**Ceiling-mounted six-axis arm for windscreen lines**

**Who needs it**
- Car plants that bond small round buttons to windscreens. The floor beside the glass conveyor is taken, so the arm hangs from a portal.
- It needs a camera-guided gripper that picks up a button and presses it on.

**Work**
- Payload 20 kg, tool included; allowed wrist loads 39, 39 and 19.6 N·m on axes 4, 5 and 6
- Wrist reach from the vertical axis: at least 1,500 mm
- Glass 2.0 m below the mounting plate, buttons placed up to 1,100 mm from the vertical axis, tool plumb
- Swing about the vertical: at least 300°
- Speed: at least 150°/s on axes 1 to 3; 300, 300 and 450°/s on axes 4 to 6
- Repeatability ±0.1 mm
- Buttons 13 to 16 mm across; pressing force 25 to 70 N while glass height varies by 6 mm

**Fits into**
- A mounting plate, supplied with the arm, is welded under the portal's column: at most 520 x 420 mm
- Hanging mass with plate and tool: at most 280 kg
- Tool face to ISO 9409-1-50-4-M6
- Existing cabinet: six-axis amplifier, 200 V three-phase, 90 V brake outputs, 24 V; mean draw 1,000 W
- Air at 5 bar

**Environment and safety**
- Indoor hall, 5 to 40 °C, several shifts; no grease may drip on the glass
- ISO 10218-1: the load stays up when power fails, and a runaway of axes 1 to 3 ends at a hard stop

**Business**
- 1,500 arms a year
- Works cost at most €14,000 without cabinet
- Processes and suppliers are open

The designer's answer:

**What the hanging load asks**

The shoulder's worst case is the arm stretched out level. The allowed 39 N·m puts 20 kg about 0.2 m beyond the wrist centre, 1.72 m from the shoulder: 20 × 9.81 × 1.72 = 337 N·m. The links add about 550 N·m on estimated masses, so J2 must hold nearly 900 N·m continuously. J3 sees 20 × 9.81 × 0.95 = 186 N·m, and about 100 more from the forearm.

J1 is vertical, so its drive works against no weight, only acceleration. The load alone is 20 × 1.87² = 70 kg·m², and the links about as much again.

**Link lengths**

The shoulder stands 150 mm out from J1 and 525 mm below the plate. The upper arm is 770 mm. The forearm is 740 mm with a 100 mm offset, or 747 mm in a straight line. Reach is 150 + 770 + 747 = 1,667 mm. The tool, from wrist centre to fingertip, is 450 mm. Over glass at 2.0 m the wrist is therefore 1,025 mm below the shoulder, and the fingers reach √(1,517² − 1,025²) + 150 = 1,268 mm.

**Cables through the joints**

A solid J1 reducer is simpler, but the cables must then wrap round the base. At the drum's 164 mm radius, 340° of travel takes up 0.97 m of loop. A hollow reducer with a 54 mm pipe bore turns that into twist. The J1 motor then stands beside the axis and drives through a 22:88 gear pair.

J3 poses the same question. A coaxial motor saves a gear pair, but 290° round a case of 88 mm radius needs 0.45 m of loose cable at the elbow. I take a hollow reducer there too, with a 24:88 pair. J2 needs no passage, so its motor sits on the axis.

**Where the wrist motors go**

Motors behind the elbow would keep weight back, but need concentric shafts through the forearm and bevel gears at the wrist, with J6's backlash landing on the tool. I put the J5 motor in the forearm and the J6 motor in the wrist body, across the J5 axis. The price is wiring that flexes.

**Drives against their loads**

| Axis | Ratio | Rated torque | Needed | Motor speed at joint speed |
|---|---|---|---|---|
| J1 | 144 | 950 N·m | acceleration | 3,960 rpm at 165°/s |
| J2 | 141 | 960 N·m | about 890 | 3,880 at 165°/s |
| J3 | 132 | 410 N·m | about 290 | 3,850 at 175°/s |
| J4 | 58.9 | 80 N·m | 39 | 3,430 at 350°/s |
| J5 | 70 | 55 N·m | 39 | 3,970 at 340°/s |
| J6 | 50 | 24 N·m | 19.6 | 4,330 at 520°/s |

The motors turn at up to 4,000 rpm, J6's at 4,500. J1's 2,450 N·m peak on about 140 kg·m² gives 17 rad/s², or 150°/s in 0.15 s. Every motor has a spring brake. J2's holds 12 × 141 = 1,690 N·m and J3's 4.5 × 132 = 594; those of J4 to J6 hold 141, 91 and 40 N·m, each more than its load.

J1 to J3 use bought cycloidal reducers whose main bearings also carry the joints. J6 uses a strain-wave unit. At J4 the cost aim decides: three spur stages cut in house replace another precision reducer. They cost some accuracy, as 0.08 mm of backlash at the ring gear's 67.5 mm radius is 4 arcmin, and the two faster stages bring the whole to about 5.4. Where the load reverses, that is too much for the repeatability asked.

J5 has a right-angle gearbox and three spur gears. Its idler and gearbox slide ±0.25 mm in slots and are pushed into mesh before they are screwed fast.

**The forearm's root**

A crossed roller bearing, 70 x 100 x 13, carries the forearm, with a thin ball bearing behind it on the cable pipe. Twelve M6 screws at 8 N·m give 12 × 8 / (0.2 × 0.006) = 80 kN, which closes its split outer ring. The ring opens at 80 kN × 0.085 / 4 = 1,700 N·m. Even J3's whole peak of 1,020 N·m leaves it shut.

**Castings and gears at 1,500 a year**

Base and turret are grey iron, sand cast. They are cheap and stiff, and their mass lies near J1. Upper arm, elbow and forearm are cored A356 castings, ordered in temper T6. They weigh about 30 kg together by estimate; iron would add some 50 kg, past the 280 kg limit, and would raise J2's load and the power drawn. The wrist body is small enough for gravity die casting.

The 13 gears are hobbed in tempered 42CrMo4 and nitrided. Without a quench the teeth need no grinding, which serves the cost aim; only the fits and the centre gears' bolting faces are ground. The three motor covers are moulded in ABS without slides. Sheet brackets and flat covers are laser-cut.

J5's bearing seats in aluminium are 0.02 and 0.03 mm under size, which leaves about 0.003 and 0.006 mm of grip when the casting is at 55 °C. A ring at its lower limit, 0.013 mm under, is then loose, so these fits must be recalculated.

**Stops**

A J3 runaway with the load at the flange carries about 100 J. A urethane bumper takes it in 13 mm, so the force peaks near 2 × 100 / 0.013 = 15 kN. On the 24 mm pin, 12.5 mm from its socket, that is about 140 MPa. A drive still pushing at 1,020 N·m adds 127 J, for about 35 kN and 320 MPa. J2 has a urethane block on a 30 mm pin. At 161.3° from hanging plumb the upper arm would touch a plate corner. Squeezed to nothing, the block lets the arm run on from the block's edge, 17° off its middle, to the pin's at 6.3°, which is 10.7°. A lug 74° wide would meet the block only at 155° and could run on into the plate. The arm's lug is therefore 86° wide and meets it at 149°, which leaves 161.3 − 149 − 10.7 = 1.6°, or about 15 mm at the plate. J1 has a plain steel post. The drive's peak torque, 2,450 / 0.142 = 17.3 kN, bends its foot to about 215 MPa, where S235 yields at 225. A runaway carries about 580 J and must bend it some 20 mm at the pin, which may then slip over; the post is replaced afterwards.

**Foot and plate**

The foot is 356 mm square, on a plate of 456 x 372 mm. Four M16 screws hold it. Two 12 mm dowels, 399 mm apart, take J1's peak torque: 2,450 / 0.399 = 6.1 kN each.

**Tool**

A sprung slide gives 28 N at first touch and 60 N after 8 mm, plus about 4 N of gripper weight. Vees in the fingers centre the button. Camera and ring light sit beside the gripper on the same column.

**Harness and supply**

The servo amplifiers stay in the cabinet. One connector box takes power, signal, air and the encoders' battery. The harness runs through J1, except for the camera's data cable, which hangs beside it; then it goes round the shoulder, down the arm under a sheet guard, and through J3 and J4. J6's leads lie in a coil of a turn and a half at J5. Ties are closed at mid-travel. Even so, J3 twists its cables ±145° over about 0.37 m, so the harness is a wearing part.

**Assembly and service**

The arm is built upright: J1 reducer, turret, J2, upper arm, elbow. Forearm and wrist are built aside and join the elbow as one group. Harness and covers follow; then the arm is turned over and bolted to its plate, and tool and valves go on last. The motor covers come off with two or three screws each. Witness marks or scales set each axis again after a motor change.

**Check against the brief**

- Payload: J2 has under a tenth in hand on estimated masses; to be tested.
- Wrist loads: met, 80, 55 and 24 N·m rated.
- Reach: met, 1,667 mm. Over the glass: met, 1,268 mm.
- Swing: met, 340°.
- Speeds: met, 165, 165, 175, 350, 340 and 520°/s.
- Repeatability: missed at the fingertips when the load reverses, otherwise to be tested. J5's two meshes have 0.02 mm of play each and its gearbox 2 arcmin, together about 0.13 mm at the flange when the load reverses, and with J5 bent square J4's 5.4 arcmin gives about 0.16 mm. At the fingertips, 450 mm from the wrist centre, either can reach 0.6 to 0.7 mm, where ±0.1 allows 0.2. J1's reducer, with the 1 arcmin usual for its kind, gives another 0.32 mm at 1,100 mm, so finer wrist gears alone would not do. The arm's motion program, not written yet, must therefore bring every axis to the button slowly and from the same side, so that the play always lies one way; how closely the fingers then repeat has to be tested.
- Buttons: met; at 16 mm each jaw still opens 1.3 mm further, and at 13 mm it can close 1 mm more.
- Pressing force: met, about 32 to 64 N over 8 mm.
- Plate: met, 456 x 372 mm. Mass: met, 248 kg by the mass budget.
- Tool face: met, four M6 on a 50 mm circle. Air connection: met, 8 mm hose. Cabinet: voltages fit; the buyer must be asked whether its amplifier gives J1 and J2 23 A at peak and reads these encoders. Mean draw: to be tested.
- Temperature and grease tightness: to be tested. Several shifts: life not shown; it must be worked out for gears and bearings, and tested on the twisting cables.
- Load held without power: met by calculation. Hard stops: fitted on J1 to J3, not yet shown to hold. J1 needs a urethane buffer with a stronger post and pin, J2's block and pin an impact sum at full speed, and all three a test. In a hard J2 overrun the upper arm clears plate and foot by calculation, even with the urethane block fully squeezed. With J1 near 150° it can still strike the signal plug, from about 152°, the power plug, from about 157°, and as drawn both plugs' cables even within J2's range; this is still open, and both sockets must move and their cables lead off clear of the arm.
- Cost: not costed; quotes must be set against the €14,000 before release. Unground teeth, iron castings, moulds without slides and J4's spur train serve it.

Two limits remain. The tool's conduit keeps J5 off its last 50° while J6 turns, and J4 and J6 from winding to their ends together. Edges inside the wrist fork must be scraped by hand.

design.py (build123d, millimetres) builds the pieces and their assembly, and ends with product, the parts list, where each made piece names the folder of its shop programs. Its other words: bodies: what moves as one, the first standing still; joins: how the copies of a body hold; joints: a tree, each at 0 in the pose drawn; stops: copies that meet at the end of a range; couples: gears, screws, belts and cables; springs: their two ends; order: each copy with the way it comes from, and how far; show: about six seconds of the product at work; stands: false if it is held, hung or bolted down; mounted: what a wall, door or bench holds; yearly: how many are made in a year; spec: the ratings, loads, sizes and flows of such a product; drives: what moves each axis; tools: tool points with their payload; harnesses: wires and cables with their ends, holds and runs, cut to length. Part 1 of 5:

FILE: design.py
"""Six-axis industrial arm of 20 kg payload, hung from a ceiling plate, with a camera-guided gripper."""

from collections import namedtuple
from functools import cache
from math import acos, asin, atan2, copysign, cos, degrees, radians, sin, sqrt, tan

from build123d import *


# Each link is drawn for the robot standing upright: x forward, y toward the upper arm, z away from the foot.
X, Y, Z = (1, 0, 0), (0, 1, 0), (0, 0, 1)
NX, NY, NZ = (-1, 0, 0), (0, -1, 0), (0, 0, -1)

# ---------------------------------------------------------------- axes and pose
SHOULDER_OUT, SHOULDER_UP = 150, 525
ARM_LENGTH, ELBOW_OFFSET, FOREARM_LENGTH, WRIST_LENGTH = 770, 100, 740, 100
J1_ANGLE, J2_ANGLE, FOREARM_SLOPE, J4_ANGLE = 5, -11.5, -12.5, 180
J3_ANGLE = FOREARM_SLOPE - J2_ANGLE
J5_ANGLE = -90 - FOREARM_SLOPE  # the tool hangs plumb

# ---------------------------------------------------------------- shop sizes
STOCK = 2.5  # on the faces of castings that are machined
# The large castings fit only the long table. There their seats are bored up to 100 across; wider pilots are ground in iron, and milled in aluminium
PLAY = 0.03  # off the diameter of a pilot
MILLED_EASE = 0.09  # on the diameter of a wide seat that is only milled
TIGHT = 0.03  # on the diameter of a pressed shaft
BEARING_TIGHT, BEARING_SLIP = 0.01, 0.01  # k5, g5
SHRUNK, FAR_SHRUNK = 0.03, 0.02  # off the aluminium seats of J5's two C3 bearings, which are warmed to take them, and still grip at 55 C
LEAD = 0.6  # lead-in chamfer
SEAL_LEAD = (3.5, 5)  # a cone of 19 degrees, over which a lip seal slides: off the diameter, length
DRILL_POINT, TWIST_POINT = 140, 118  # carbide and high-speed steel drills
PITCH = {3: 0.5, 4: 0.7, 5: 0.8, 6: 1, 8: 1.25, 10: 1.5, 12: 1.75, 16: 2}
CLEAR = {3: 3.4, 4: 4.5, 5: 5.5, 6: 6.6, 8: 9, 10: 11, 12: 13.5, 16: 18}
HEAD = {3: (5.5, 2.5), 4: (7, 3), 5: (8.5, 4), 6: (10, 5), 8: (13, 6), 10: (16, 8), 12: (18, 10), 16: (24, 14)}  # ISO 4762: across, key
KEYWAY = {4: (2.5, 1.8), 5: (3, 2.3), 6: (3.5, 2.8)}  # DIN 6885: depth in the shaft, in the hub
COVER_WALL = 3
SHUT_OFF = tan(radians(3))  # lean of the edges of a moulded cover's windows, along which the cavity shuts on the core
GASKET = 0.5
NIP = 0.3  # a journal is shorter than its bearing's inner ring by this, so that the screws clamp the ring at any tolerance
END_FLOAT = 0.25  # of a shaft between two ball bearings
PORT_RING, SQUEEZE = (14, 2), 0.8  # O-ring round a grease port; a groove's depth, in cords

# ---------------------------------------------------------------- bought drives
Motor = namedtuple("Motor", "square flange pilot pilot_l pcd screw shaft shoulder seat seat_l key end_screw stator brake encoder_d encoder socket")
MOTOR_130 = Motor(130, 14, 110, 5, 145, 8, 24, 40, 19, 16, 6, 6, 118, 42, 88, 38, 24)  # J1 and J2
MOTOR_90 = Motor(90, 9, 80, 3, 100, 6, 18, 17, 14, 13, 5, 5, 100, 34, 72, 32, 24)  # J3
MOTOR_80 = Motor(80, 10, 70, 3, 90, 5, 15, 26, 11, 11, 4, 4, 82, 30, 66, 28, 24)  # J4
MOTOR_60 = Motor(60, 8, 50, 3, 70, 4, 12, 5, 11, 12, 4, 0, 64, 24, 54, 20, 0)  # J5
MOTOR_54 = Motor(54, 6, 50, 2, 60, 4, 14, 5, 11, 12, 4, 4, 72, 24, 48, 20, None)  # J6
Reducer = namedtuple("Reducer", "flange_d flange body_d body spigot_d spigot carrier_d length input_d bore")
REDUCER_1 = Reducer(238, 54, 232, 56, 190, 5, 176, 63, 80, 64)
REDUCER_2 = Reducer(222, 15, 190, 66, 180, 8, 170, 77, 36, 0)
REDUCER_3 = Reducer(176, 12, 150, 60, 140, 5, 134, 71, 60, 48)
Gear = namedtuple("Gear", "module teeth width thin", defaults=[0.01])  # thin: off each tooth. Meshes on fixed centres have 0.06 to 0.12 of backlash; J5's are set to 0.02
J1_PINION, J1_WHEEL = Gear(2, 22, 17, 0.06), Gear(2, 88, 15, 0.06)
J3_PINION, J3_WHEEL = Gear(1.25, 24, 14, 0.04), Gear(1.25, 88, 12, 0.04)
J4_PINION, J4_FIRST_WHEEL = Gear(1, 24, 12, 0.03), Gear(1, 72, 10, 0.03)
J4_FIRST_PINION, J4_SECOND_WHEEL = Gear(1.25, 17, 15, 0.03), Gear(1.25, 63, 12, 0.03)
J4_SECOND_PINION, J4_RING = Gear(1.5, 17, 18.5, 0.04), Gear(1.5, 90, 16, 0.04)
J5_PINION, J5_IDLER, J5_WHEEL = Gear(1.5, 32, 12.5), Gear(1.5, 56, 12), Gear(1.5, 56, 12.5)
J1_CYCLOID, J2_CYCLOID, J3_CYCLOID, J5_HYPOID, J5_PLANETARY, J6_WAVE = 36, 141, 36, 10, 4, 50

# ---------------------------------------------------------------- stops
StopPin = namedtuple("StopPin", "d deep proud")
J1_PIN, J2_PIN, J3_PIN = StopPin(20, 35, 20), StopPin(30, 45, 20), StopPin(24, 45, 19)
BUFFER_GRIP = 0.97  # the bore of a buffer, in diameters of its pin


def centres(a, b):
    return a.module * (a.teeth + b.teeth) / 2


def tip(gear):
    return gear.module * (gear.teeth + 2)


# ---------------------------------------------------------------- sketching and shaping
def level(z):
    """The plane at height z; sketches on it read (x, y)."""
    return Plane.XY.offset(z)


def side(y):
    """The plane at y; sketches on it read (x, z)."""
    return Plane.XZ.offset(-y)


def front(x):
    """The plane at x; sketches on it read (y, z)."""
    return Plane.YZ.offset(x)


def toward(way, at=(0, 0, 0), turn=0):
    """The place at a point whose z points that way."""
    across = Vector(Y if abs(way[0]) > 0.7 else X)
    return Plane(at, x_dir=Vector(way).cross(across).cross(Vector(way)), z_dir=way).location * Rot(0, 0, turn)


def polar(radius, angle, centre=(0, 0)):
    return centre[0] + radius * cos(radians(angle)), centre[1] + radius * sin(radians(angle))


def circle_of(radius, count, first=0, centre=(0, 0)):
    return [polar(radius, first + 360 * k / count, centre) for k in range(count)]


def four(u, v, centre=(0, 0)):
    return [(centre[0] + a * u, centre[1] + b * v) for a, b in ((1, -1), (1, 1), (-1, 1), (-1, -1))]


def on(plane, points):
    return [tuple(plane.from_local_coords(p)) for p in points]


def corners(points, radius):
    """The circles (u, v, r) that round an anticlockwise polygon; a third number is that corner's own radius."""
    circles = []
    for a, b, c in zip(points[-1:] + points[:-1], points, points[1:] + points[:1]):
        back, ahead = ((Vector(*p[:2]) - Vector(*b[:2])).normalized() for p in (a, c))
        r = b[2] if len(b) > 2 else radius
        centre = Vector(*b[:2]) + (back + ahead).normalized() * (r / sin(radians(back.get_angle(ahead)) / 2))
        circles.append((centre.X, centre.Y, copysign(r, ahead.cross(back).Z)))
    return circles


def belt(circles, grow=0):
    """The outline that runs anticlockwise round circles (u, v, r); a negative r is a hollow."""
    rounds = [(Vector(u, v), r + grow) for u, v, r in circles]
    normals = []
    for (a, ra), (b, rb) in zip(rounds, rounds[1:] + rounds[:1]):
        along, lean = (b - a).normalized(), (ra - rb) / (b - a).length
        normals.append(along * lean + Vector(along.Y, -along.X) * sqrt(1 - lean * lean))
    edges = []
    for k, ((a, ra), (b, rb)) in enumerate(zip(rounds, rounds[1:] + rounds[:1])):
        come, go = normals[k - 1], normals[k]
        edges += [Edge.make_tangent_arc(a + come * ra, Vector(-come.Y, come.X), a + go * ra), Edge.make_line(a + go * ra, b + go * rb)]
    return Face(Wire(edges))


def slab(plane, circles, levels):
    """A drafted body on one outline. levels: (height, growth of the outline[, radius of the edge there])."""
    with BuildPart() as body:
        loft([plane(height) * belt(circles, grow) for height, grow, *_ in levels], ruled=True)
        for height, _, *radius in levels:
            if radius:
                fillet([e for e in body.edges() if all(abs(plane(height).to_local_coords(e @ t).Z) < 1e-4 for t in (0, 0.5, 1))], radius[0])
    return body.part


def prism(plane, circles, start, end, grow=0):
    return Solid.extrude(plane(start) * belt(circles, grow), plane(end).origin - plane(start).origin)


def turned(profile, place=Location()):
    """A body of revolution from corners (r, z[, fillet radius])."""
    with BuildPart() as body:
        with BuildSketch(Plane.XZ) as section:
            Polygon(*[p[:2] for p in profile], align=None)
            for r, z, *radius in profile:
                if radius:
                    fillet(section.vertices().sort_by_distance((r, z))[0], radius[0])
        revolve(axis=Axis.Z)
    return body.part.transform_shape(Matrix(place.wrapped.Transformation())) if place != Location() else body.part


def block(x, y, z):
    return Solid.make_box(x[1] - x[0], y[1] - y[0], z[1] - z[0], Plane((x[0], y[0], z[0])))


def rod(d, start, end, place=Location()):
    return place * Solid.make_cylinder(d / 2, end - start, level(start))


def stepped(outside, inside=(), edge=LEAD):
    """The corners (r, z) of a turned piece. outside, inside: (diameter, from, to[, a cone's last diameter]) in rising z; proud edges are chamfered."""
    def run(steps, out):
        points, ends = [], [(d, *cone) if cone else (d, d) for d, a, b, *cone in steps]
        for k, ((d, e), (_, a, b, *cone)) in enumerate(zip(ends, steps)):
            drop = [out * (own - ends[n][n < k]) / 2 if 0 <= n < len(steps) else 3 * edge for own, n in ((d, k - 1), (e, k + 1))]
            first, last = (min(edge, (b - a) / 4) if fall > 2 * edge and not cone else 0 for fall in drop)
            points += [(d / 2 - out * first, a), (d / 2, a + first), (e / 2, b - last), (e / 2 - out * last, b)]
        return list(dict.fromkeys(points))
    return run(outside, 1) + (run(inside, -1)[::-1] if inside else [(0, outside[-1][2]), (0, outside[0][1])])


# ---------------------------------------------------------------- machined features; "way" points from the metal toward the tool
Facing = namedtuple("Facing", "name way x y z")  # the box of stock that comes off
Pocket = namedtuple("Pocket", "name way plane circles floor top")
Ledge = namedtuple("Ledge", "name way plane circles floor top width")  # a flat round an island
Seat = namedtuple("Seat", "name way points d depth lead", defaults=[0])  # points on its floor; with a lead-in it is a fit
Bore = namedtuple("Bore", Seat._fields, defaults=[0])  # finishes a seat that was roughed from the other side
BackFace = namedtuple("BackFace", Pocket._fields)  # a flat under a wall, cut through a hole in its middle
Holes = namedtuple("Holes", "name way points d depth kind through pitch point", defaults=["drill", False, None, DRILL_POINT])  # points at the mouths


def drilling(holes):
    """The drill's diameter, and the depth to which it is full."""
    if holes.kind == "tap":
        pitch = holes.pitch or PITCH[holes.d]
        return holes.d - pitch, holes.depth + 2 * pitch
    return (round(holes.d) - 0.15, holes.depth + 0.6) if holes.kind == "ream" else (holes.d, holes.depth)


def cutters(feature):
    """The solids that a feature takes away."""
    if isinstance(feature, Facing):
        return [block(feature.x, feature.y, feature.z)]
    if isinstance(feature, (Pocket, BackFace)):
        return [prism(*feature[2:6])]
    if isinstance(feature, Ledge):
        return [prism(*feature[2:7]) - prism(*feature[2:6])]
    r, depth = feature.d / 2, feature.depth
    if isinstance(feature, (Seat, Bore)):
        profile = [(0, 0), (r, 0), *([(r, depth - feature.lead)] if feature.lead else []), (r + feature.lead, depth), (0, depth)]
    elif feature.through:
        profile = [(0, -depth), (r, -depth), (r, 0), (0, 0)]
    else:
        (drill, full), tapped = drilling(feature), feature.kind == "tap"
        tip = full + drill / 2 / tan(radians(feature.point / 2))
        profile = [(0, -tip), *([(drill / 2, -full), (drill / 2, -depth)] if tapped else []), (r, -depth if tapped else -full), (r, 0), (0, 0)]
    cutter = turned(profile)
    return [toward(feature.way, point) * cutter for point in feature.points]


def machine(*setups):
    """Cuts the features of each set-up from the part that is being built."""
    for setup in setups:
        for feature in setup:
            add(cutters(feature), mode=Mode.SUBTRACT, clean=False)


def grease_port(way, point, depth):
    """A port for a taper plug M8x1 (DIN 906), drilled on into a gear room."""
    return [Holes("grease port", way, [point], 8, 11, "tap", pitch=1), Holes("grease way", way, [point], 7, depth)]


def witness(way, point):
    """A mastering mark. Lined up with its mate across the joint, it sets the axis within a motor turn; the encoder gives the rest"""
    return Holes("witness mark", way, [point], 2, 1, point=TWIST_POINT)


def rim_witness(r, angle, y, centre=(0, 0)):
    return witness(*on(side(0), [polar(1, angle)]), *on(side(y), [polar(r, angle, centre)]))


def ring_seats(way, points):
    """Counterbores for the O-rings round grease ways that cross a joint."""
    bore, cord = PORT_RING
    return Seat("seats of the port O-rings", way, [tuple(Vector(p) - Vector(way) * SQUEEZE * cord) for p in points], bore + 2 * cord, SQUEEZE * cord)


def motor_holes(motor, centre):
    return circle_of(motor.pcd / 2, 4, 45, centre)


# ---------------------------------------------------------------- sheet metal
Blank = namedtuple("Blank", "thickness circles holes bends windows radius ticks", defaults=[(), (), 1, ()])  # holes: (d, points); bends: (from, to, angle), the flange on the left; inner radius in thicknesses
K_FACTOR, ALLOY_BEND, TICK = 0.38, 1.25, 0.3


def flat_of(blank):
    with BuildSketch() as flat:
        add(belt(blank.circles))
        for window in blank.windows:
            add(belt(window), mode=Mode.SUBTRACT)
        for d, points in blank.holes:
            with Locations(*points):
                Circle(d / 2, mode=Mode.SUBTRACT)
    return flat.sketch


def folded(blank):
    """The blank after its bends, which are listed from the rim inward."""
    t = blank.thickness
    with BuildPart() as sheet:
        extrude(flat_of(blank), t, dir=Z)
        for start, end in blank.ticks:
            add(prism(level, [(*start, TICK / 2), (*end, TICK / 2)], t - TICK, t), mode=Mode.SUBTRACT)
        for start, end, angle in blank.bends:
            along = (Vector(end) - Vector(start)).normalized()
            out, allowance = Vector(-along.Y, along.X), radians(abs(angle)) * t * (blank.radius + K_FACTOR)
            root = Plane(Vector(start) - out * allowance / 2, z_dir=out)
            hinge = Axis(root.origin + Vector(0, 0, t * (1 + blank.radius if angle > 0 else -blank.radius)), along)
            flange = [part.translate(-out * allowance).rotate(hinge, angle) for part in sheet.part.split(root.offset(allowance)).solids()]
            split(bisect_by=root, keep=Keep.BOTTOM)
            ends = [f for f in sheet.faces().filter_by(root) if abs(root.to_local_coords(f.center()).Z) < 1e-4]
            revolve(ends, hinge if angle > 0 else -hinge, abs(angle))
            add(flange)
    return sheet.part


# ================================================================ base
FOOT_HALF, FOOT_CORNER, FOOT_UNDER, FOOT_TOP, FOOT_PAD = 178, 16, 9, 26, 100
FOOT_BOLTS = four(155, 155)
FOOT_SEAT = FOOT_TOP - 1.5
FOOT_DOWELS, FOOT_DOWEL_D, FOOT_DOWEL_DEEP = [(122, 158), (-122, -158)], 12, 14  # they take J1's torque
DOWEL_SLIDE, DOWEL_LINE = 1.5, degrees(atan2(*FOOT_DOWELS[0][::-1]))  # the second one enters a slot along their line, so their pitch may be out by this
DOWEL_SLOT = [(*centre, (FOOT_DOWEL_D + MILLED_EASE) / 2) for centre in circle_of(DOWEL_SLIDE, 2, DOWEL_LINE, FOOT_DOWELS[1])]
DRUM_R, DRUM_TOP, DRUM_WALL, DECK_UNDER = 164, 250, 11, 224
DRUM_FLAT = 144
# The robot is hoisted by four M12 eye bolts in the outer holes, and is turned over and offered up on a transport bracket at each side, in all four.
LIFTING_HOLES = [polar(146, hand * angle) for hand in (1, -1) for angle in (45, 75, 105, 135)]
J1_STOP_R, J1_STOP_FOOT = 142, DRUM_TOP + 20
J1_STOP_SCREWS = [(-J1_STOP_R, y) for y in (-26, 26)]
BOX_HALF, BOX_BACK, BOX_TOP, BOX_WINDOW_HALF = 119, -186, 220, 96
BOX_WINDOW = corners(four(BOX_WINDOW_HALF, 74, (0, 122)), 10)
BOX_SILL = 14  # thickness of the wall under the window; behind it the box is cored down to the foot
PANEL_SCREWS = [(y, z) for y in (-106, 106) for z in (44, 122, 200)]
TURRET_UNDER = 308
J1_CARRIER_FACE = TURRET_UNDER - REDUCER_1.length
J1_CARRIER_BOLTS = [polar(66, group + step) for group in (60, 180, 300) for step in (-22, 0, 22)]
EARTH_AT, EARTH_LUG = (-106, 83), 1
J1_GREASE_R, NIPPLE_FACE, NIPPLE_HEIGHT = 68, 162, 234
POST_SCREWS = [(-9, 62), (-9, 76)]  # of a cable post, about the axis that it serves
BASE_POST = toward(NZ, (35, 50, DECK_UNDER), 90)

BASE_TOOLING = [Holes("fixture holes", NZ, on(level(FOOT_UNDER), four(84, 167)), CLEAR[8], FOOT_TOP - FOOT_UNDER, through=True)]
BASE_UNDERSIDE = [
    *[Facing("foot pad", NZ, sorted((sx * FOOT_PAD, sx * FOOT_HALF)), sorted((sy * FOOT_PAD, sy * FOOT_HALF)), (-STOCK, 0)) for sx, sy in four(1, 1)],
    Seat("face for the carrier bolts", NZ, [(0, 0, DECK_UNDER)], 176, STOCK),
    Seat("hole for the first dowel", NZ, on(level(FOOT_DOWEL_DEEP), FOOT_DOWELS[:1]), FOOT_DOWEL_D + 2 * PLAY, FOOT_DOWEL_DEEP, LEAD),
    Pocket("slot for the second dowel", NZ, level, DOWEL_SLOT, FOOT_DOWEL_DEEP, 0),
]
BASE_TOP = [
    Seat("top face", Z, [(0, 0, DRUM_TOP)], 2 * DRUM_R + 14, STOCK),
    Seat("pilot for the J1 carrier", Z, [(0, 0, J1_CARRIER_FACE)], REDUCER_1.carrier_d, DRUM_TOP - J1_CARRIER_FACE, LEAD),
    ring_seats(Z, [(J1_GREASE_R, 0, J1_CARRIER_FACE)]),
]
BASE_BACK = [
    Facing("panel face", NX, (BOX_BACK - 6, BOX_BACK), (-BOX_HALF, BOX_HALF), (FOOT_UNDER, BOX_TOP)),
]
BASE_FOOT = [Seat("seats of the foot washers", Z, on(level(FOOT_SEAT), FOOT_BOLTS), 33, FOOT_TOP - FOOT_SEAT)]
BASE_JIG = [
    Holes("foot bolts", NZ, on(level(0), FOOT_BOLTS), CLEAR[16], FOOT_TOP, through=True),
    Holes("carrier bolts", Z, on(level(J1_CARRIER_FACE), J1_CARRIER_BOLTS), CLEAR[12], J1_CARRIER_FACE - DECK_UNDER, through=True),
    Holes("grease nipple", X, [(NIPPLE_FACE, 0, NIPPLE_HEIGHT)], 10, 9, "tap", pitch=1),
    Holes("grease way", X, [(NIPPLE_FACE, 0, NIPPLE_HEIGHT)], 8.8, NIPPLE_FACE - J1_GREASE_R + 4),
    Holes("grease way", Z, [(J1_GREASE_R, 0, J1_CARRIER_FACE)], 6, 9),
    Holes("lifting holes and J1 stop", Z, on(level(DRUM_TOP), LIFTING_HOLES + J1_STOP_SCREWS), 12, 21, "tap"),
    witness(Z, (J1_STOP_R, 0, DRUM_TOP)),  # under the turret's stop pin
    Holes("panel screws", NX, on(front(BOX_BACK), PANEL_SCREWS), 5, 12, "tap"),
    Holes("earth screw", NX, on(front(BOX_BACK), [EARTH_AT]), 6, 14, "tap"),
    Holes("cable post", NZ, on(Plane(BASE_POST), POST_SCREWS), 5, 10, "tap"),
]


def drum_flat(grow=0):
    """What a side core takes from the drum: a flat that runs out in two slopes, with a rib at its upper end."""
    with BuildPart() as flat:
        add(prism(front, corners([(DRUM_FLAT, 44), (166, FOOT_TOP + 1), (176, FOOT_TOP + 1), (176, 206), (DRUM_FLAT, 186)], 4), -95, 95, grow))
        if not grow:
            add(slab(side, corners(four(13, 40, (0, 192)), 4), [(DRUM_FLAT - 1, 0), (180, -2)]), mode=Mode.SUBTRACT)
    return [Rot(0, 0, angle) * flat.part for angle in (0, 180)]


@cache
def base_outside():
    a, b = FOOT_HALF, FOOT_HALF - FOOT_CORNER
    foot = corners([(a, -b), (a, b), (b, a), (-b, a), (-a, b), (-a, -b), (-b, -a), (b, -a)], 8)
    pad = corners([(a, FOOT_PAD), (a, b), (b, a), (FOOT_PAD, a), (FOOT_PAD, 140), (140, FOOT_PAD)], 8)
    with BuildPart() as base:
        add(slab(level, foot, [(FOOT_UNDER, 0), (FOOT_TOP, -0.6, 3)]))
        with PolarLocations(0, 4):
            add(slab(level, pad, [(-STOCK, -0.5), (FOOT_UNDER, 0)]))
        add(turned([(0, 12), (175, 12), (174.5, FOOT_TOP - 0.5), (DRUM_R, FOOT_TOP + 1, 9), (DRUM_R - 4.2, DRUM_TOP + STOCK, 3), (0, DRUM_TOP + STOCK)]))
        box = corners([(-60, -BOX_HALF), (-60, BOX_HALF), (BOX_BACK - 5.8, BOX_HALF), (BOX_BACK - 5.8, -BOX_HALF)], 8)
        add(slab(level, box, [(FOOT_UNDER, 0), (BOX_TOP, -3.8, 3)]))
        add(slab(level, corners(four(20, 8, (-154, 105)), 4), [(BOX_TOP - 1, 0), (BOX_TOP + 10, -0.5, 2)]))  # lug on the connector box
        add(slab(front, corners(four(34, 17.5, (0, NIPPLE_HEIGHT)), 5), [(150, 0.5), (NIPPLE_FACE, -0.5, 2)]))  # pad for the grease nipple
        add(slab(front, corners(four(40, 20, (0, NIPPLE_HEIGHT - 6)), 5), [(150, 0.5), (NIPPLE_FACE - 1, -0.5, 2)]))  # and the step round it
    return base.part


@cache
def base_room():
    """The main core, with its prints below, above and behind"""
    r = DRUM_R - DRUM_WALL
    with BuildPart() as room:
        add(turned([(0, -30), (r - 2, -30), (r, FOOT_UNDER), (r - 4, DECK_UNDER - STOCK, 16), (36, DECK_UNDER - STOCK, 4), (34, DRUM_TOP + 30), (0, DRUM_TOP + 30)]))
        add(drum_flat(DRUM_WALL), mode=Mode.SUBTRACT)
        add(prism(front, BOX_WINDOW, BOX_BACK - 35, -60))
        add(slab(front, corners(four(BOX_WINDOW_HALF, 30, (0, FOOT_TOP + 30)), 8), [(BOX_BACK + BOX_SILL, 0, 5), (-60, 0)]))
    return room.part


@cache
def base_casting():
    with BuildPart() as casting:
        add(base_outside())
        add([base_room(), *drum_flat()], mode=Mode.SUBTRACT)
    return casting.part


def make_base():
    with BuildPart() as base:
        add(base_casting())
        machine(BASE_TOOLING, BASE_UNDERSIDE, BASE_TOP, BASE_BACK, BASE_FOOT, BASE_JIG)
    return base.part


# ================================================================ turret
TURRET_R, TURRET_RIM, TURRET_DECK, TURRET_HALF = 136, 346, 382, 76
BARREL_R, BARREL_EDGE = 131, -18
BARREL_FACE, ELBOW_FACE = 80, 86  # where the J2 and J3 cases are bolted on
J2_AXIS = (SHOULDER_OUT, SHOULDER_UP)
J2_CENTRE = (SHOULDER_OUT, 0, SHOULDER_UP)
J1_MOTOR_X, J2_MOTOR_FACE = -centres(J1_PINION, J1_WHEEL), 40
J1_CASE_BOLTS = [polar(108, angle) for angle in (71, 83, 110, 122, -42, -56, -71, -83, -110, -122)]
J2_CASE_BOLTS = circle_of(103, 16, 11.25)
J1_GEAR_ROOM, J1_PINION_FLOOR = 344, 315
J1_SEAL = (60, 80, 8)
J1_OUTLET = (J1_MOTOR_X, -TURRET_HALF - 10, 362)  # for spent grease
TURRET_POST = toward(Z, (0, 0, TURRET_DECK), 165)
OUTRIGGER_SCREWS = [(-32, 60), (-6, 60)]
EYE_SEAT = (SHOULDER_OUT, 46, 655)  # the eye lifts the turret alone, at assembly
J2_RANGE, J2_OVERRUN, J2_BUFFER_HALF = (-90, 148), 1, 17  # degrees; the arm's lug meets the buffer just past each end of the range, and clears the ceiling plate even with the lug on the bare pin
J2_BUFFER_ANGLE = 270 - sum(J2_RANGE) / 2
J2_LUG_HALF = 180 - (J2_RANGE[1] - J2_RANGE[0]) / 2 - J2_OVERRUN - J2_BUFFER_HALF
J2_STOP_R = 137
J2_STOP = polar(J2_STOP_R, J2_BUFFER_ANGLE, J2_AXIS)
J2_MARK_ANGLE = -66
J2_POINTER = on(side(60), [polar(131.5, J2_MARK_ANGLE, J2_AXIS)])[0]  # a pin, for the arm's mastering mark
J2_COVER_RIM, J2_COVER_KNEE, J2_COVER_END = 20, 88, 168
J2_SLOT_HALF, J2_SLOT_END = 22, 156
J2_COVER_LUGS, COVER_SCREW_OUT = (0, 70, 140), 16
COVER_LUG, COVER_NOTCH = corners(four(30, 12, (115, 0)), 5), 4  # the root of each lug stands in a notch of the cover's rim


def j2_cover_r(out):
    """The outer radius of the J2 cover's drum, which has 2 degrees of draft."""
    return BARREL_R - 0.5 - (out - J2_COVER_RIM) * tan(radians(2))


def j2_cover_screws(sunk=0):
    """Where each screw of the J2 cover lies, and which way it faces."""
    out = J2_COVER_RIM + COVER_SCREW_OUT
    ways = [Vector(cos(radians(a)), -tan(radians(2)), sin(radians(a))).normalized() for a in J2_COVER_LUGS]
    return [(tuple(Vector(at) - way * sunk), tuple(way)) for at, way in zip(on(side(-out), [polar(j2_cover_r(out), a, J2_AXIS) for a in J2_COVER_LUGS]), ways)]


TURRET_BOTTOM = [
    Facing("underside", NZ, (-160, 180), (-TURRET_R, TURRET_R), (TURRET_UNDER - 5, TURRET_UNDER)),
    Seat("pilot for the J1 case", NZ, [(0, 0, TURRET_UNDER + 6)], REDUCER_1.spigot_d, 6, LEAD),
    Seat("room for the centre gear", NZ, [(0, 0, J1_GEAR_ROOM)], 186, J1_GEAR_ROOM - TURRET_UNDER - 6),
    Seat("seat of the lip seal", NZ, [(0, 0, J1_GEAR_ROOM + J1_SEAL[2])], J1_SEAL[1], J1_SEAL[2], LEAD),
    Seat("socket of the J1 stop pin", NZ, [(J1_STOP_R, 0, TURRET_UNDER + J1_PIN.deep)], J1_PIN.d, J1_PIN.deep, LEAD),
]
TURRET_TOP = [
    Seat("seat of the eye bolt", Z, [EYE_SEAT], 50, 3),
    Pocket("deck", Z, level, corners(four(98, 96, (-90, 0)), 9), TURRET_DECK, TURRET_DECK + 4),
    Seat("pilot for the J1 motor", Z, [(J1_MOTOR_X, 0, TURRET_DECK - 6)], MOTOR_130.pilot, 6, LEAD),
    Seat("room for the pinion", Z, [(J1_MOTOR_X, 0, J1_PINION_FLOOR)], 54, TURRET_DECK - 6 - J1_PINION_FLOOR),
]
TURRET_LEFT = [
    Seat("face for the J2 case", Y, on(side(BARREL_FACE), [J2_AXIS]), 244, STOCK),
    Seat("pilot for the J2 case", Y, on(side(BARREL_FACE - 9), [J2_AXIS]), REDUCER_2.spigot_d, 9, LEAD),
    Seat("seat of the J2 buffer", Y, on(side(BARREL_FACE), [J2_STOP]), 62, STOCK),
    Seat("socket of its pin", Y, on(side(BARREL_FACE - J2_PIN.deep), [J2_STOP]), J2_PIN.d, J2_PIN.deep, LEAD),
]
TURRET_RIGHT = [
    Seat("face for the J2 motor", NY, on(side(J2_MOTOR_FACE), [J2_AXIS]), 176, STOCK),
    Seat("pilot for the J2 motor", NY, on(side(J2_MOTOR_FACE + 6), [J2_AXIS]), MOTOR_130.pilot, 6, LEAD),
]
TURRET_BOLT_SEATS = [Seat("J1 case bolts", Z, on(level(TURRET_RIM), J1_CASE_BOLTS), 19, 56)]
TURRET_JIG = [
    Holes("J1 case bolts", NZ, on(level(TURRET_UNDER), J1_CASE_BOLTS), CLEAR[10], TURRET_RIM - TURRET_UNDER, through=True),
    Holes("J1 motor", Z, on(level(TURRET_DECK), motor_holes(MOTOR_130, (J1_MOTOR_X, 0))), 8, 19, "tap"),
    Holes("cable post", Z, on(Plane(TURRET_POST), POST_SCREWS), 5, 10, "tap"),
    Holes("outrigger", Z, on(level(TURRET_DECK), OUTRIGGER_SCREWS), 6, 13, "tap"),
    Holes("J2 case", Y, [(SHOULDER_OUT + x, BARREL_FACE, SHOULDER_UP + z) for x, z in J2_CASE_BOLTS], 8, 18, "tap"),
    Holes("J2 pointer", X, [J2_POINTER], 6, 11, "ream"),
    Holes("J2 motor", NY, on(side(J2_MOTOR_FACE), motor_holes(MOTOR_130, J2_AXIS)), 8, 18, "tap"),
    Holes("lifting eye", Z, [EYE_SEAT], 10, 20, "tap"),
    *grease_port(NY, J1_OUTLET, 62),
    *[Holes("J2 cover", way, [at], 5, 10, "tap") for at, way in j2_cover_screws(COVER_WALL)],
]


def gusset_slope(grow=0):
    """All that lies under the slope by which the gusset leans against the barrel."""
    return prism(front, corners([(12, 290), (12, 508), (-104, 342), (-104, 290)], 5), -40, 340, grow)


def crowned_under(plane_z):
    """What lies below a face that has its draft both ways from y = 0."""
    return prism(front, corners([(200, plane_z + 1.5), (0, plane_z - 2.5), (-200, plane_z + 1.5), (-200, 250), (200, 250)], 5), -300, 300)


def at_cover_lugs(levels):
    return [Pos(J2_CENTRE) * Rot(0, -angle, 0) * slab(side, COVER_LUG, levels) for angle in J2_COVER_LUGS]


def turret_hollows():
    """The well for the J2 motor, and a pocket that lightens the column"""
    well = [(0, -80), (121.5, -80), (120, BARREL_EDGE - 1), (104, J2_MOTOR_FACE - STOCK, 10), (0, J2_MOTOR_FACE - STOCK)]
    return [turned(well, toward(Y, J2_CENTRE)), slab(side, corners(four(35.5, 20, (149.5, 374)), 12), [(-104, 2), (54, -3, 6)])]


@cache
def turret_outside():
    low, deck, barrel = TURRET_UNDER - 8, TURRET_DECK + STOCK + 1, toward(Y, J2_CENTRE)
    with BuildPart() as turret:
        add(turned([(0, low), (TURRET_R, low), (TURRET_R, TURRET_RIM, 4), (78, TURRET_RIM + 7), (0, TURRET_RIM + 7)]))
        add(prism(level, corners([(104, 70), (200, 68), (200, 200), (-50, 200)], 5), 290, 400), mode=Mode.SUBTRACT)
        add(slab(side, corners([(-140, low), (60, low), (60, deck), (-180, deck), (-180, 345)], 8), [(-TURRET_HALF - 10, -1.6, 4), (0, 0), (TURRET_HALF, -1.5, 4)]))
        add(slab(side, corners([(43, low), (167, low), (203, 352), (206, 460), (43, 460)], 8), [(0, 0), (72, -2, 5)]))
        add(slab(side, corners([(43, low), (167, low), (203, 352), (271, 480), (43, 480)], 8), [(-100, -2, 5), (0, 0)]) & gusset_slope())
        add(turned([(0, BARREL_EDGE), (BARREL_R - 0.6, BARREL_EDGE), (BARREL_R, 0), (119, BARREL_FACE + STOCK, 5), (0, BARREL_FACE + STOCK)], barrel))
        add(slab(side, corners(four(16, 14, (SHOULDER_OUT, EYE_SEAT[2] - 11.5)), 6), [(2, 0.4), (64, -0.9, 3)]))
        add(turned([(0, 0), (31, 0), (29, BARREL_FACE + STOCK), (0, BARREL_FACE + STOCK)], toward(Y, (J2_STOP[0], 0, J2_STOP[1]))))
        add(slab(side, corners(four(8, 16, (199, 374)), 3.5), [(0, 0), (57, -1.2, 2)]))  # pad on the column
        add(crowned_under(TURRET_UNDER - 2), mode=Mode.SUBTRACT)
        add(turret_hollows(), mode=Mode.SUBTRACT)
        add(turned([(0, 65), (85, 65, 4), (86.5, 90), (0, 90)], barrel), mode=Mode.SUBTRACT)
        root, end = J2_COVER_RIM + COVER_NOTCH - 1, J2_COVER_RIM + COVER_SCREW_OUT + 10
        steps = [(j2_cover_r(out) - under, out) for out, under in ((10, 0.5), (root, 0.5), (root, COVER_WALL + 0.05), (end, COVER_WALL + 0.05))]
        rim = turned([(100, -39), (j2_cover_r(-39) - 12, -39), *steps, (111, end)], toward(NY, J2_CENTRE))
        for lug in at_cover_lugs([(-50, -2.5), (42, 0)]):
            add(rim & lug)
    return turret.part


@cache
def turret_rooms():
    """The cores of the gear room and of the hole between J2's motor and reducer"""
    gear_room = turned([(0, 275), (89, 275), (89, J1_GEAR_ROOM - 3, 4), (34, J1_GEAR_ROOM - 3, 3), (34, 410), (0, 410)])
    pinion_room = rod(46, J1_PINION_FLOOR + 4, 410, Pos(J1_MOTOR_X, 0))
    return gear_room + pinion_room, rod(70, 20, 82, toward(Y, J2_CENTRE))


@cache
def turret_casting():
    return turret_outside() - turret_rooms()


def make_turret():
    with BuildPart() as turret:
        add(turret_casting())
        machine(TURRET_BOTTOM, TURRET_TOP, TURRET_BOLT_SEATS, TURRET_LEFT, TURRET_RIGHT, TURRET_JIG)
    return turret.part


def j2_cover_body(wall=0):
    rim = J2_COVER_RIM - bool(wall)
    profile = [(0, rim), (j2_cover_r(rim) - wall, rim), (j2_cover_r(J2_COVER_KNEE) - wall, J2_COVER_KNEE - 0.3 * wall, 12 - wall), (76 - 0.55 * wall, J2_COVER_END - wall, 9 - wall), (0, J2_COVER_END - wall)]
    return turned(profile, toward(NY, J2_CENTRE))


def j2_cover_gaps():
    """Its hollow, the notches, the cut that clears the gusset, and a slot at the back for the motor's plugs."""
    mouth = J2_SLOT_HALF + J2_SLOT_END * SHUT_OFF
    outline = [(0, -mouth), (0, mouth), (-J2_SLOT_END, J2_SLOT_HALF), (-J2_SLOT_END, -J2_SLOT_HALF)]
    slot = prism(front, corners([(y, SHOULDER_UP + z) for y, z in outline], 12), -40, 100)
    notches = at_cover_lugs([(-J2_COVER_RIM - COVER_NOTCH, 2), (1 - J2_COVER_RIM, 3)])
    return [j2_cover_body(COVER_WALL), *notches, gusset_slope(2), slot]


J2_COVER_JIG = [Holes("screws", way, [at], CLEAR[5], COVER_WALL + 0.2, through=True) for at, way in j2_cover_screws()]


def make_j2_cover():
    with BuildPart() as cover:
        add(j2_cover_body())
        add(j2_cover_gaps(), mode=Mode.SUBTRACT)
        machine(J2_COVER_JIG)
    return cover.part


# ================================================================ upper arm, about the J2 axis
ARM_INNER, ARM_RIDGE, ARM_OUTER, ARM_WALL = 106, 163, 194, 9
HUB_R, ELBOW_END_R = 114, 92
ARM_OUTLINE = [(0, 0, HUB_R), (11, 62, 100), (660, 450, -600), (557, 545, -500), (0, ARM_LENGTH, ELBOW_END_R), (-557, 545, -500), (-660, 450, -600), (-11, 62, 100)]
CARRIER_FACE = BARREL_FACE + REDUCER_2.length  # the same at J3
BELL_FLOOR, HUB_FACE, END_FACE = 150, 189, 197
J2_CARRIER_BOLTS = [polar(r, group + step) for group in (30, 150, 270) for r, step in ((68, -17), (68, 0), (68, 17), (49, 0))]
J2_PLUGS = [(0, 0), polar(68, -30), polar(68, 210)]
J3_CARRIER_BOLTS = circle_of(57, 8, 22.5)
GROOVE_FLOOR, GUARD_UNDER = 170, 204
GUARD_SCREWS = four(36, 135, (0, 390))
CORE_HOLES, CORE_PLUG_D = [(0, 250), (0, 580)], 52
J2_LUG_FACE, J3_LUG_FACE = BARREL_FACE + 3, ELBOW_FACE + 4
J3_MARK_ANGLE, J3_AXIS = 150, (0, ARM_LENGTH)
J3_GREASE_WAY = polar(48, 135)  # grease goes in here, through arm and carrier, and comes out beyond the centre gear
J3_INLET = (J3_GREASE_WAY[0], ARM_LENGTH + J3_GREASE_WAY[1])
# Just past each end of J3's range the elbow's buffer meets a urethane bumper on the arm. It takes a runaway with 20 kg, 100 J, in 13 mm and at 15 kN
J3_RANGE, J3_OVERRUN, J3_STOP_R, J3_BUFFER_ANGLE, J3_BUFFER_D = (-220, 70), 1, 104, 10, 30
J3_LUG_ANGLE = J3_BUFFER_ANGLE - sum(J3_RANGE) / 2 - 180
J3_BUMPER_HALF = 180 - (J3_RANGE[1] - J3_RANGE[0]) / 2 - J3_OVERRUN - degrees(asin(J3_BUFFER_D / 2 / J3_STOP_R))
BUMPER_WINDOW, BUMPER_GRIP, BUMPER_SEAT = corners(four(10, 14, (107, 0)), 6), 0.35, ARM_INNER - 1
J3_LUG = [(*polar(v, J3_LUG_ANGLE + 90, polar(u, J3_LUG_ANGLE, J3_AXIS)), r) for u, v, r in BUMPER_WINDOW]

ARM_INSIDE = [
    Seat("seat of the J2 carrier", NY, [(0, CARRIER_FACE, 0)], REDUCER_2.carrier_d + MILLED_EASE, CARRIER_FACE - BELL_FLOOR, LEAD),
    Seat("seat of the J3 carrier", NY, [(0, CARRIER_FACE, ARM_LENGTH)], REDUCER_3.carrier_d + MILLED_EASE, CARRIER_FACE - BELL_FLOOR, LEAD),
    ring_seats(NY, on(side(CARRIER_FACE), [*J2_PLUGS, J3_INLET])),
    Ledge("lug for the J3 bumper", NY, side, J3_LUG, BUMPER_SEAT, J3_LUG_FACE - 1, 16),
    Seat("core plugs", NY, on(side(ARM_INNER + 7), CORE_HOLES), CORE_PLUG_D, 7, LEAD),
]
ARM_OUTSIDE = [
    Seat("face for the J2 bolts", Y, [(0, HUB_FACE, 0)], 162, ARM_OUTER - HUB_FACE),
    Seat("face for the J3 bolts", Y, [(0, END_FACE, ARM_LENGTH)], 146, STOCK),
    Seat("tops of the guard's bosses", Y, on(side(GUARD_UNDER), GUARD_SCREWS), 22, STOCK),
]
ARM_TOOLING = [Holes("fixture holes", Y, on(side(GROOVE_FLOOR), [p for hole in CORE_HOLES for p in circle_of(13, 2, 0, hole)]), CLEAR[6], ARM_WALL, through=True)]
ARM_JIG = [
    Holes("J2 bolts", Y, on(side(HUB_FACE), J2_CARRIER_BOLTS), CLEAR[10], HUB_FACE - CARRIER_FACE, through=True),
    Holes("J3 bolts", Y, [(x, END_FACE, ARM_LENGTH + z) for x, z in J3_CARRIER_BOLTS], CLEAR[10], END_FACE - CARRIER_FACE, through=True),
    Holes("grease plugs", Y, on(side(HUB_FACE), J2_PLUGS), 10, HUB_FACE - CARRIER_FACE, "tap", True, 1),
    *grease_port(Y, *on(side(END_FACE), [J3_INLET]), END_FACE - CARRIER_FACE),
    Holes("guard screws", Y, on(side(GUARD_UNDER), GUARD_SCREWS), 6, 16, "tap"),
    rim_witness(HUB_R - 1.5, J2_MARK_ANGLE, ARM_INNER + 8),
    rim_witness(ELBOW_END_R - 1.5, J3_MARK_ANGLE, ARM_INNER + 8, (0, ARM_LENGTH)),
]


def bell(bore, seat, z):
    """The cast hollow that takes a reducer"""
    floor = CARRIER_FACE - STOCK
    return turned([(0, 70), (bore / 2 + 2, 70), (bore / 2, BELL_FLOOR, 3), (seat / 2 - STOCK, BELL_FLOOR), (seat / 2 - STOCK - 1, floor), (0, floor)], toward(Y, (0, 0, z)))


@cache
def arm_outside():
    lug = [polar(121, 78), polar(116, 90 - J2_LUG_HALF), polar(150, 90 - J2_LUG_HALF), (74, 186, 12)]  # its corners stay within the arm's edge
    with BuildPart() as arm:
        add(slab(side, ARM_OUTLINE, [(ARM_INNER, -2, 4), (ARM_RIDGE, 0, 10), (ARM_OUTER, -15, 5)]))
        add(slab(side, corners(lug + [(-x, *rest) for x, *rest in lug[::-1]], 4), [(J2_LUG_FACE, -0.4, 1.5), (ARM_INNER + 6, 0.2)]))  # J2 stop lug
        add(slab(side, [(*polar(106, -23), 6), (*polar(106, -3), 6), (*polar(92, -13), 6)], [(ARM_RIDGE, 0), (186, -1, 2.5)]))  # mastering pad
        add([slab(side, J3_LUG, [(top, grow), (ARM_INNER + 2, grow + 0.7)]) for top, grow in ((J3_LUG_FACE, 2), (BUMPER_SEAT - STOCK, 6))])  # J3 stop lug on its pad
        add(Rot(0, 37, 0) * prism(level, corners([(107, 100), (130, 100), (130, 170), (114.7, 170)], 1), -45, 45), mode=Mode.SUBTRACT)  # flat on the hub's rim
        add([bell(REDUCER_2.body_d + 6, REDUCER_2.carrier_d, 0), bell(REDUCER_3.body_d + 6, REDUCER_3.carrier_d, ARM_LENGTH)], mode=Mode.SUBTRACT)
        add(slab(side, [(0, 0, 84), (22, 80, 52), (-22, 80, 52)], [(HUB_FACE + 2, 0, 3), (ARM_OUTER + 4, 7)]), mode=Mode.SUBTRACT)  # dish round the J2 bolts
        add(slab(side, [(0, 0, 31), (0, 34, 14)], [(HUB_FACE - 8, 0, 4), (HUB_FACE + 3, 4)]), mode=Mode.SUBTRACT)  # hollow round the middle plug
        add(turned([(0, HUB_FACE - 9), (11, HUB_FACE - 9), (10, HUB_FACE + 2), (0, HUB_FACE + 2)], toward(Y)))
        add(slab(side, [(10, 156, 12), (0, 612, 20), (-10, 156, 12)], [(GROOVE_FLOOR, 0, 6), (ARM_OUTER + 2, 5)]), mode=Mode.SUBTRACT)  # cable groove
        add(turned([(0, ARM_OUTER - 2), (74.5, ARM_OUTER - 2), (74.5, ARM_OUTER - 0.1), (70, ARM_OUTER + 0.4, 3), (68, END_FACE + STOCK), (0, END_FACE + STOCK)], toward(Y, (0, 0, ARM_LENGTH))))
        add([turned([(0, 176), (9, 176), (7.5, GUARD_UNDER + STOCK), (0, GUARD_UNDER + STOCK)], toward(Y, (x, 0, z))) for x, z in GUARD_SCREWS])
        mouth = [(0, 140), (22, 140), (21, ARM_RIDGE), (23, 185, 20), (34, 204), (0, 204)]  # the harness turns in here
        add(turned(mouth, toward(Y, (0, 0, ARM_LENGTH))), mode=Mode.SUBTRACT)
        scoop = [(0, ARM_RIDGE + 5), (3, ARM_RIDGE + 5), (21, END_FACE + 5), (0, END_FACE + 5)]  # above and below the mouth
        add([turned(scoop, toward(Y, (x, 0, z))) for x, z in circle_of(17, 2, 90, J3_AXIS)], mode=Mode.SUBTRACT)
    return arm.part


@cache
def arm_room():
    """The core, with two prints through the inner face"""
    half = [(88, 116), (70, 220), (54, 350), (48, 480), (50, 600), (60, 676)]
    with BuildPart() as room:
        add(slab(side, corners(half + [(-x, z) for x, z in half[::-1]], 14), [(ARM_INNER + ARM_WALL, -1, 5), (GROOVE_FLOOR - ARM_WALL, 0, 6)]))
        add(slab(side, J3_LUG, [(ARM_INNER + ARM_WALL - 1, 24), (ARM_INNER + 2 * ARM_WALL, 12, 5)]), mode=Mode.SUBTRACT)  # doubles the wall under the J3 stop lug
        add([turned([(0, 76), (21, 76), (CORE_PLUG_D / 2 - 3, ARM_INNER + 14), (0, ARM_INNER + 14)], toward(Y, (x, 0, z))) for x, z in CORE_HOLES])
    return room.part


@cache
def arm_casting():
    return arm_outside() - arm_room()


def make_upper_arm():
    with BuildPart() as arm:
        add(arm_casting())
        machine(ARM_TOOLING, ARM_INSIDE, ARM_OUTSIDE, ARM_JIG)
    return arm.part


# ================================================================ elbow housing, about the J3 axis, with x along the forearm
ELBOW_PARTING, ELBOW_SIDE, ELBOW_BACK, ELBOW_UNDER = 20, 84, -22, 201.5
GEARBOX_OUTLINE = corners([(100, 60), (100, 140), (41, 200), (20, 201), (-41, 199.5), (-115, 192), (-159, 148), (-159, 48), (20, -9), (45, 4)], 10)
GEAR_ROOM = corners([(75, 64), (75, 138), (34, 183), (-108, 176), (-142, 141), (-142, 60), (22, 9)], 14)
J4_MOTOR_FACE, GEARBOX_BACK, GEAR_FLOOR, GEAR_ISLAND, GEAR_FACE, GEAR_FRONT = 65, 69, 90, 151, 167, 177
ISLAND_FACE, J4_SEAL_FACE = GEAR_ISLAND + 0.5, GEAR_FRONT - 1  # the retainer bears on the bearing alone, and never lands on the island
J4_AXIS = (0, ELBOW_OFFSET)
J4_MESH_ANGLES = (155, 262, 142)  # from the ring gear to the motor
J4_SECOND_AXIS = polar(centres(J4_SECOND_PINION, J4_RING), J4_MESH_ANGLES[0], J4_AXIS)
J4_FIRST_AXIS = polar(centres(J4_FIRST_PINION, J4_SECOND_WHEEL), J4_MESH_ANGLES[1], J4_SECOND_AXIS)
J4_MOTOR_AXIS = polar(centres(J4_PINION, J4_FIRST_WHEEL), J4_MESH_ANGLES[2], J4_FIRST_AXIS)
J4_SHAFT_AXES = [J4_FIRST_AXIS, J4_SECOND_AXIS]
GEAR_COVER_SCREWS = [(90, 64), (90, 137), (38, 191), (-38, 190), (-111, 183), (-150, 144), (-150, 55), (-94, 37), (-35, 18), (38, 11)]
GEAR_COVER_DOWELS, J4_PLUG = [(66, 38), (-150, 100)], (52, 147)

COVER_DOWEL_LINE = degrees(atan2(*[b - a for a, b in zip(*GEAR_COVER_DOWELS)][::-1]))
COVER_DOWEL_SLOT = [(*centre, 6.05 / 2) for centre in circle_of(DOWEL_SLIDE, 2, COVER_DOWEL_LINE, GEAR_COVER_DOWELS[1])]  # the first dowel places the cover, the second only clocks it
RETAINER_SCREWS = circle_of(62, 6, 30)
RETAINER_INNER_SCREWS = circle_of(58, 6)  # driven from behind; the twelve close the bearing's split ring with 80 kN
SHAFT_BEARING, J4_BEARING, PIPE_BEARING = (12, 28, 8), (70, 100, 13), (40, 52, 7)  # bore, outside, width
J3_SEAL, J4_SEAL, PIPE_SEAL = (45, 62, 8), (75, 90, 8), (40, 52, 7)
J3_MOTOR_X, J3_MOTOR_FACE, J3_GEAR_FLOOR = -centres(J3_PINION, J3_WHEEL), 36, 53
J3_CASE_BOLTS = circle_of(81.5, 10, 18)
J3_BUFFER, J4_INLET, J4_INLET_FACE = polar(J3_STOP_R, J3_BUFFER_ANGLE), (73, 68), 76
J3_SOCKET = on(side(ELBOW_SIDE - J3_PIN.deep), [J3_BUFFER])[0]
J3_OUTLET = (22, J3_MOTOR_FACE, 32)  # for spent grease
HOOD_BACK, HOOD_FRONT, HOOD_TOP, HOOD_UNDER, HOOD_RIM, HOOD_END = -126, 68, -95, 50, 18, -184
HOOD_OUTLINE = corners([(HOOD_BACK, HOOD_TOP), (HOOD_FRONT, HOOD_TOP), (HOOD_FRONT, HOOD_UNDER), (HOOD_BACK, HOOD_UNDER)], 12)
HOOD_SLOT_BACK, HOOD_SLOT_FRONT, HOOD_SLOT_END = -92, 52, -172  # for the cables, and it keeps the wall off the hot motor
TAIL_RIGHT, TAIL_LEFT, TAIL_TOP, TAIL_UNDER, TAIL_RIM, TAIL_END = -66, 76, 63, 195, -24, -138
TAIL_OUTLINE = corners([(TAIL_LEFT, TAIL_TOP), (TAIL_LEFT, TAIL_UNDER), (TAIL_RIGHT, TAIL_UNDER), (TAIL_RIGHT, TAIL_TOP)], 11)
DRAFT = tan(radians(1.2))
HOOD_POST, TAIL_POST = toward(NY, (0, J3_MOTOR_FACE, 14), 180), toward(NX, (ELBOW_BACK + 3, 0, ELBOW_OFFSET - 14), 180)
VALVE_BRACKET_SCREWS, VALVE_SCREWS, BOX_ARM_SCREWS = four(50, 24, (85, 0)), [(66, -24), (66, 24)], [(100, 70), (145, 70)]
BOX_ARM_FACE = -160


def hood_screws(sunk=0):
    y, fall = HOOD_RIM - 10, 10 * DRAFT
    places = [((40, y, HOOD_TOP + fall), (0, -DRAFT, -1)), ((-80, y, HOOD_TOP + fall), (0, -DRAFT, -1)), ((HOOD_BACK + fall, y, -60), (-1, -DRAFT, 0))]
    return [(tuple(Vector(at) - Vector(way) * sunk), way) for at, way in places]


def tail_screws(sunk=0):
    x, fall = TAIL_RIM - 9, 9 * DRAFT
    places = [((x, TAIL_LEFT - fall, 133), (-DRAFT, 1, 0)), ((x, TAIL_RIGHT + fall, 179), (-DRAFT, -1, 0))]
    return [(tuple(Vector(at) - Vector(way) * sunk), way) for at, way in places]


ELBOW_LEFT = [
    Seat("face for the J3 case", Y, [(0, ELBOW_FACE, 0)], 186, STOCK),
    Seat("pilot for the J3 case", Y, [(0, ELBOW_FACE - 6, 0)], REDUCER_3.spigot_d + MILLED_EASE, 6, LEAD),
    Seat("room for the centre gear", Y, [(0, J3_GEAR_FLOOR, 0)], 118, ELBOW_FACE - 6 - J3_GEAR_FLOOR),
    Seat("seat of the lip seal", Y, [(0, J3_GEAR_FLOOR - J3_SEAL[2], 0)], J3_SEAL[1], J3_SEAL[2], LEAD),
    Seat("way for the cable pipe", Y, [(0, J3_MOTOR_FACE - 4, 0)], 48, J3_GEAR_FLOOR - J3_SEAL[2] - J3_MOTOR_FACE + 4),
    Seat("seat of the J3 buffer", Y, on(side(ELBOW_SIDE), [J3_BUFFER]), J3_BUFFER_D + 2, 5),
    Seat("socket of its pin", Y, [J3_SOCKET], J3_PIN.d, J3_PIN.deep, LEAD),
    Seat("seat of the grease nipple", Y, on(side(J4_INLET_FACE), [J4_INLET]), 22, 13),
    Holes("J3 case", Y, on(side(ELBOW_FACE), J3_CASE_BOLTS), 6, 15, "tap"),
    Holes("grease nipple", Y, on(side(J4_INLET_FACE), [J4_INLET]), 10, 14, "tap", pitch=1),
]
ELBOW_RIGHT = [
    Pocket("face for the J3 motor", NY, side, corners(four(73, 46, (-44, 0)), 6), J3_MOTOR_FACE, ELBOW_PARTING),
    Pocket("seat of the cable post", NY, side, corners(four(21, 22, (3, -53)), 8.5), J3_MOTOR_FACE, J3_MOTOR_FACE - STOCK),
    Facing("pad for the box arm", NY, (80, 165), (BOX_ARM_FACE - 2, BOX_ARM_FACE), (56, 96)),
    Seat("pilot for the J3 motor", NY, [(J3_MOTOR_X, J3_MOTOR_FACE + 3.5, 0)], MOTOR_90.pilot, 3.5, LEAD),
    Seat("room for the pinion", NY, [(J3_MOTOR_X, 76, 0)], 38, 76 - J3_MOTOR_FACE - 3.5),
    Holes("box arm", NY, on(side(BOX_ARM_FACE), BOX_ARM_SCREWS), 6, 12.5, "tap"),
]
ELBOW_FRONT = [
    Facing("joint of the gear cover", X, (GEAR_FACE, GEAR_FACE + 5), (-160, 101), (-10, 202)),
    Seat("face under the first wheel", X, on(front(GEAR_FLOOR), [J4_FIRST_AXIS]), tip(J4_FIRST_WHEEL) + 6, 2 * STOCK),
    Seat("face round the second shaft's bearing", X, on(front(GEAR_FLOOR), [J4_SECOND_AXIS]), 36, STOCK),
    Seat("face round the pipe's seal", X, on(front(GEAR_FLOOR), [J4_AXIS]), 60, STOCK),
    Seat("seats of the shaft bearings", X, on(front(GEAR_FLOOR - SHAFT_BEARING[2]), J4_SHAFT_AXES), SHAFT_BEARING[1], SHAFT_BEARING[2], LEAD),
    Seat("reliefs for their inner rings", X, on(front(GEAR_FLOOR - SHAFT_BEARING[2] - 1), J4_SHAFT_AXES), 23, 1),
    Seat("seat of the pipe's bearing and seal", X, on(front(GEAR_FLOOR - 14), [J4_AXIS]), PIPE_BEARING[1], 14, LEAD),
    Seat("way for the cable pipe", X, on(front(GEAR_FLOOR - 21), [J4_AXIS]), 48, 7),
    Holes("gear cover", X, on(front(GEAR_FACE), GEAR_COVER_SCREWS), 6, 15, "tap"),
    Holes("dowels", X, on(front(GEAR_FACE), GEAR_COVER_DOWELS), 6, 10, "ream"),
]
ELBOW_REAR = [
    Pocket("face for the J4 motor", NX, front, corners(four(43, 48, (J4_MOTOR_AXIS[0] - 2.5, J4_MOTOR_AXIS[1])), 6), J4_MOTOR_FACE, J4_MOTOR_FACE - 5),
    Seat("pilot for the J4 motor", NX, on(front(J4_MOTOR_FACE + 3.5), [J4_MOTOR_AXIS]), MOTOR_80.pilot, 3.5, LEAD),
    Seat("way for the pinion", NX, on(front(GEAR_FLOOR + 3), [J4_MOTOR_AXIS]), 30, GEAR_FLOOR - J4_MOTOR_FACE - 0.5),
    Pocket("seat of the cable post", NX, front, corners(four(18, 17, (1, 154.5)), 5.5), ELBOW_BACK + 3, ELBOW_BACK - 1),
]
ELBOW_BOTTOM = [
    Facing("pad for the valve bracket", Z, (18, 152), (-38, 38), (ELBOW_UNDER, ELBOW_UNDER + 3)),
    Holes("valve bracket", Z, on(level(ELBOW_UNDER), VALVE_BRACKET_SCREWS), 6, 12.5, "tap"),
    Holes("valve block", Z, on(level(ELBOW_UNDER), VALVE_SCREWS), 5, 11, "tap"),
]
ELBOW_JIG = [
    Holes("J3 motor", NY, on(side(J3_MOTOR_FACE), motor_holes(MOTOR_90, (J3_MOTOR_X, 0))), 6, 11, "tap"),
    Holes("grease port", NY, [J3_OUTLET], 8, J3_GEAR_FLOOR - J3_MOTOR_FACE, "tap", True, 1),
    Holes("J4 motor", NX, on(front(J4_MOTOR_FACE), motor_holes(MOTOR_80, J4_MOTOR_AXIS)), 5, 11.5, "tap"),
    Holes("cable post", NX, on(Plane(TAIL_POST), POST_SCREWS), 5, 10, "tap"),
    Holes("cable post", NY, on(Plane(HOOD_POST), POST_SCREWS), 5, 10, "tap"),
    Holes("grease way", X, [(GEAR_FLOOR + 2, 63, J4_INLET[1])], 5, GEAR_FLOOR + 2 - J4_INLET[0]),
    rim_witness(92.7, J3_MARK_ANGLE, BARREL_FACE),
    *[Holes("J3 cover", way, [at], 4, 8.5, "tap", True) for at, way in hood_screws(COVER_WALL)],
    *[Holes("tail cover", way, [at], 4, 9, "tap") for at, way in tail_screws(COVER_WALL)],
]


def wedge(back, ahead, y0=-200, y1=120):
    """The room between two faces across x, each with draft both ways from the elbow's parting."""
    a, b = (ELBOW_PARTING - y0) * tan(radians(1.05)), (y1 - ELBOW_PARTING) * tan(radians(1.05))
    points = [(back, ELBOW_PARTING), (back + a, y0), (ahead - a, y0), (ahead, ELBOW_PARTING), (ahead - b, y1), (back + b, y1)]
    return Solid.extrude(Face(Wire.make_polygon(on(level(-120), points))), (0, 0, 350))


def hood_body(wall=0):
    rim, end = HOOD_RIM + 3 * bool(wall), HOOD_END + wall
    with BuildPart() as hood:
        add(slab(side, HOOD_OUTLINE, [(end, -wall - (HOOD_RIM - end) * DRAFT), (rim, -wall - (HOOD_RIM - rim) * DRAFT)]))
        split(bisect_by=Plane((0, HOOD_END, -24), z_dir=(0, 0.82, 0.57)).offset(wall))
        fillet([e for e in hood.edges() if e.bounding_box().max.Y < -100], 4.5 - wall)
    return hood.part
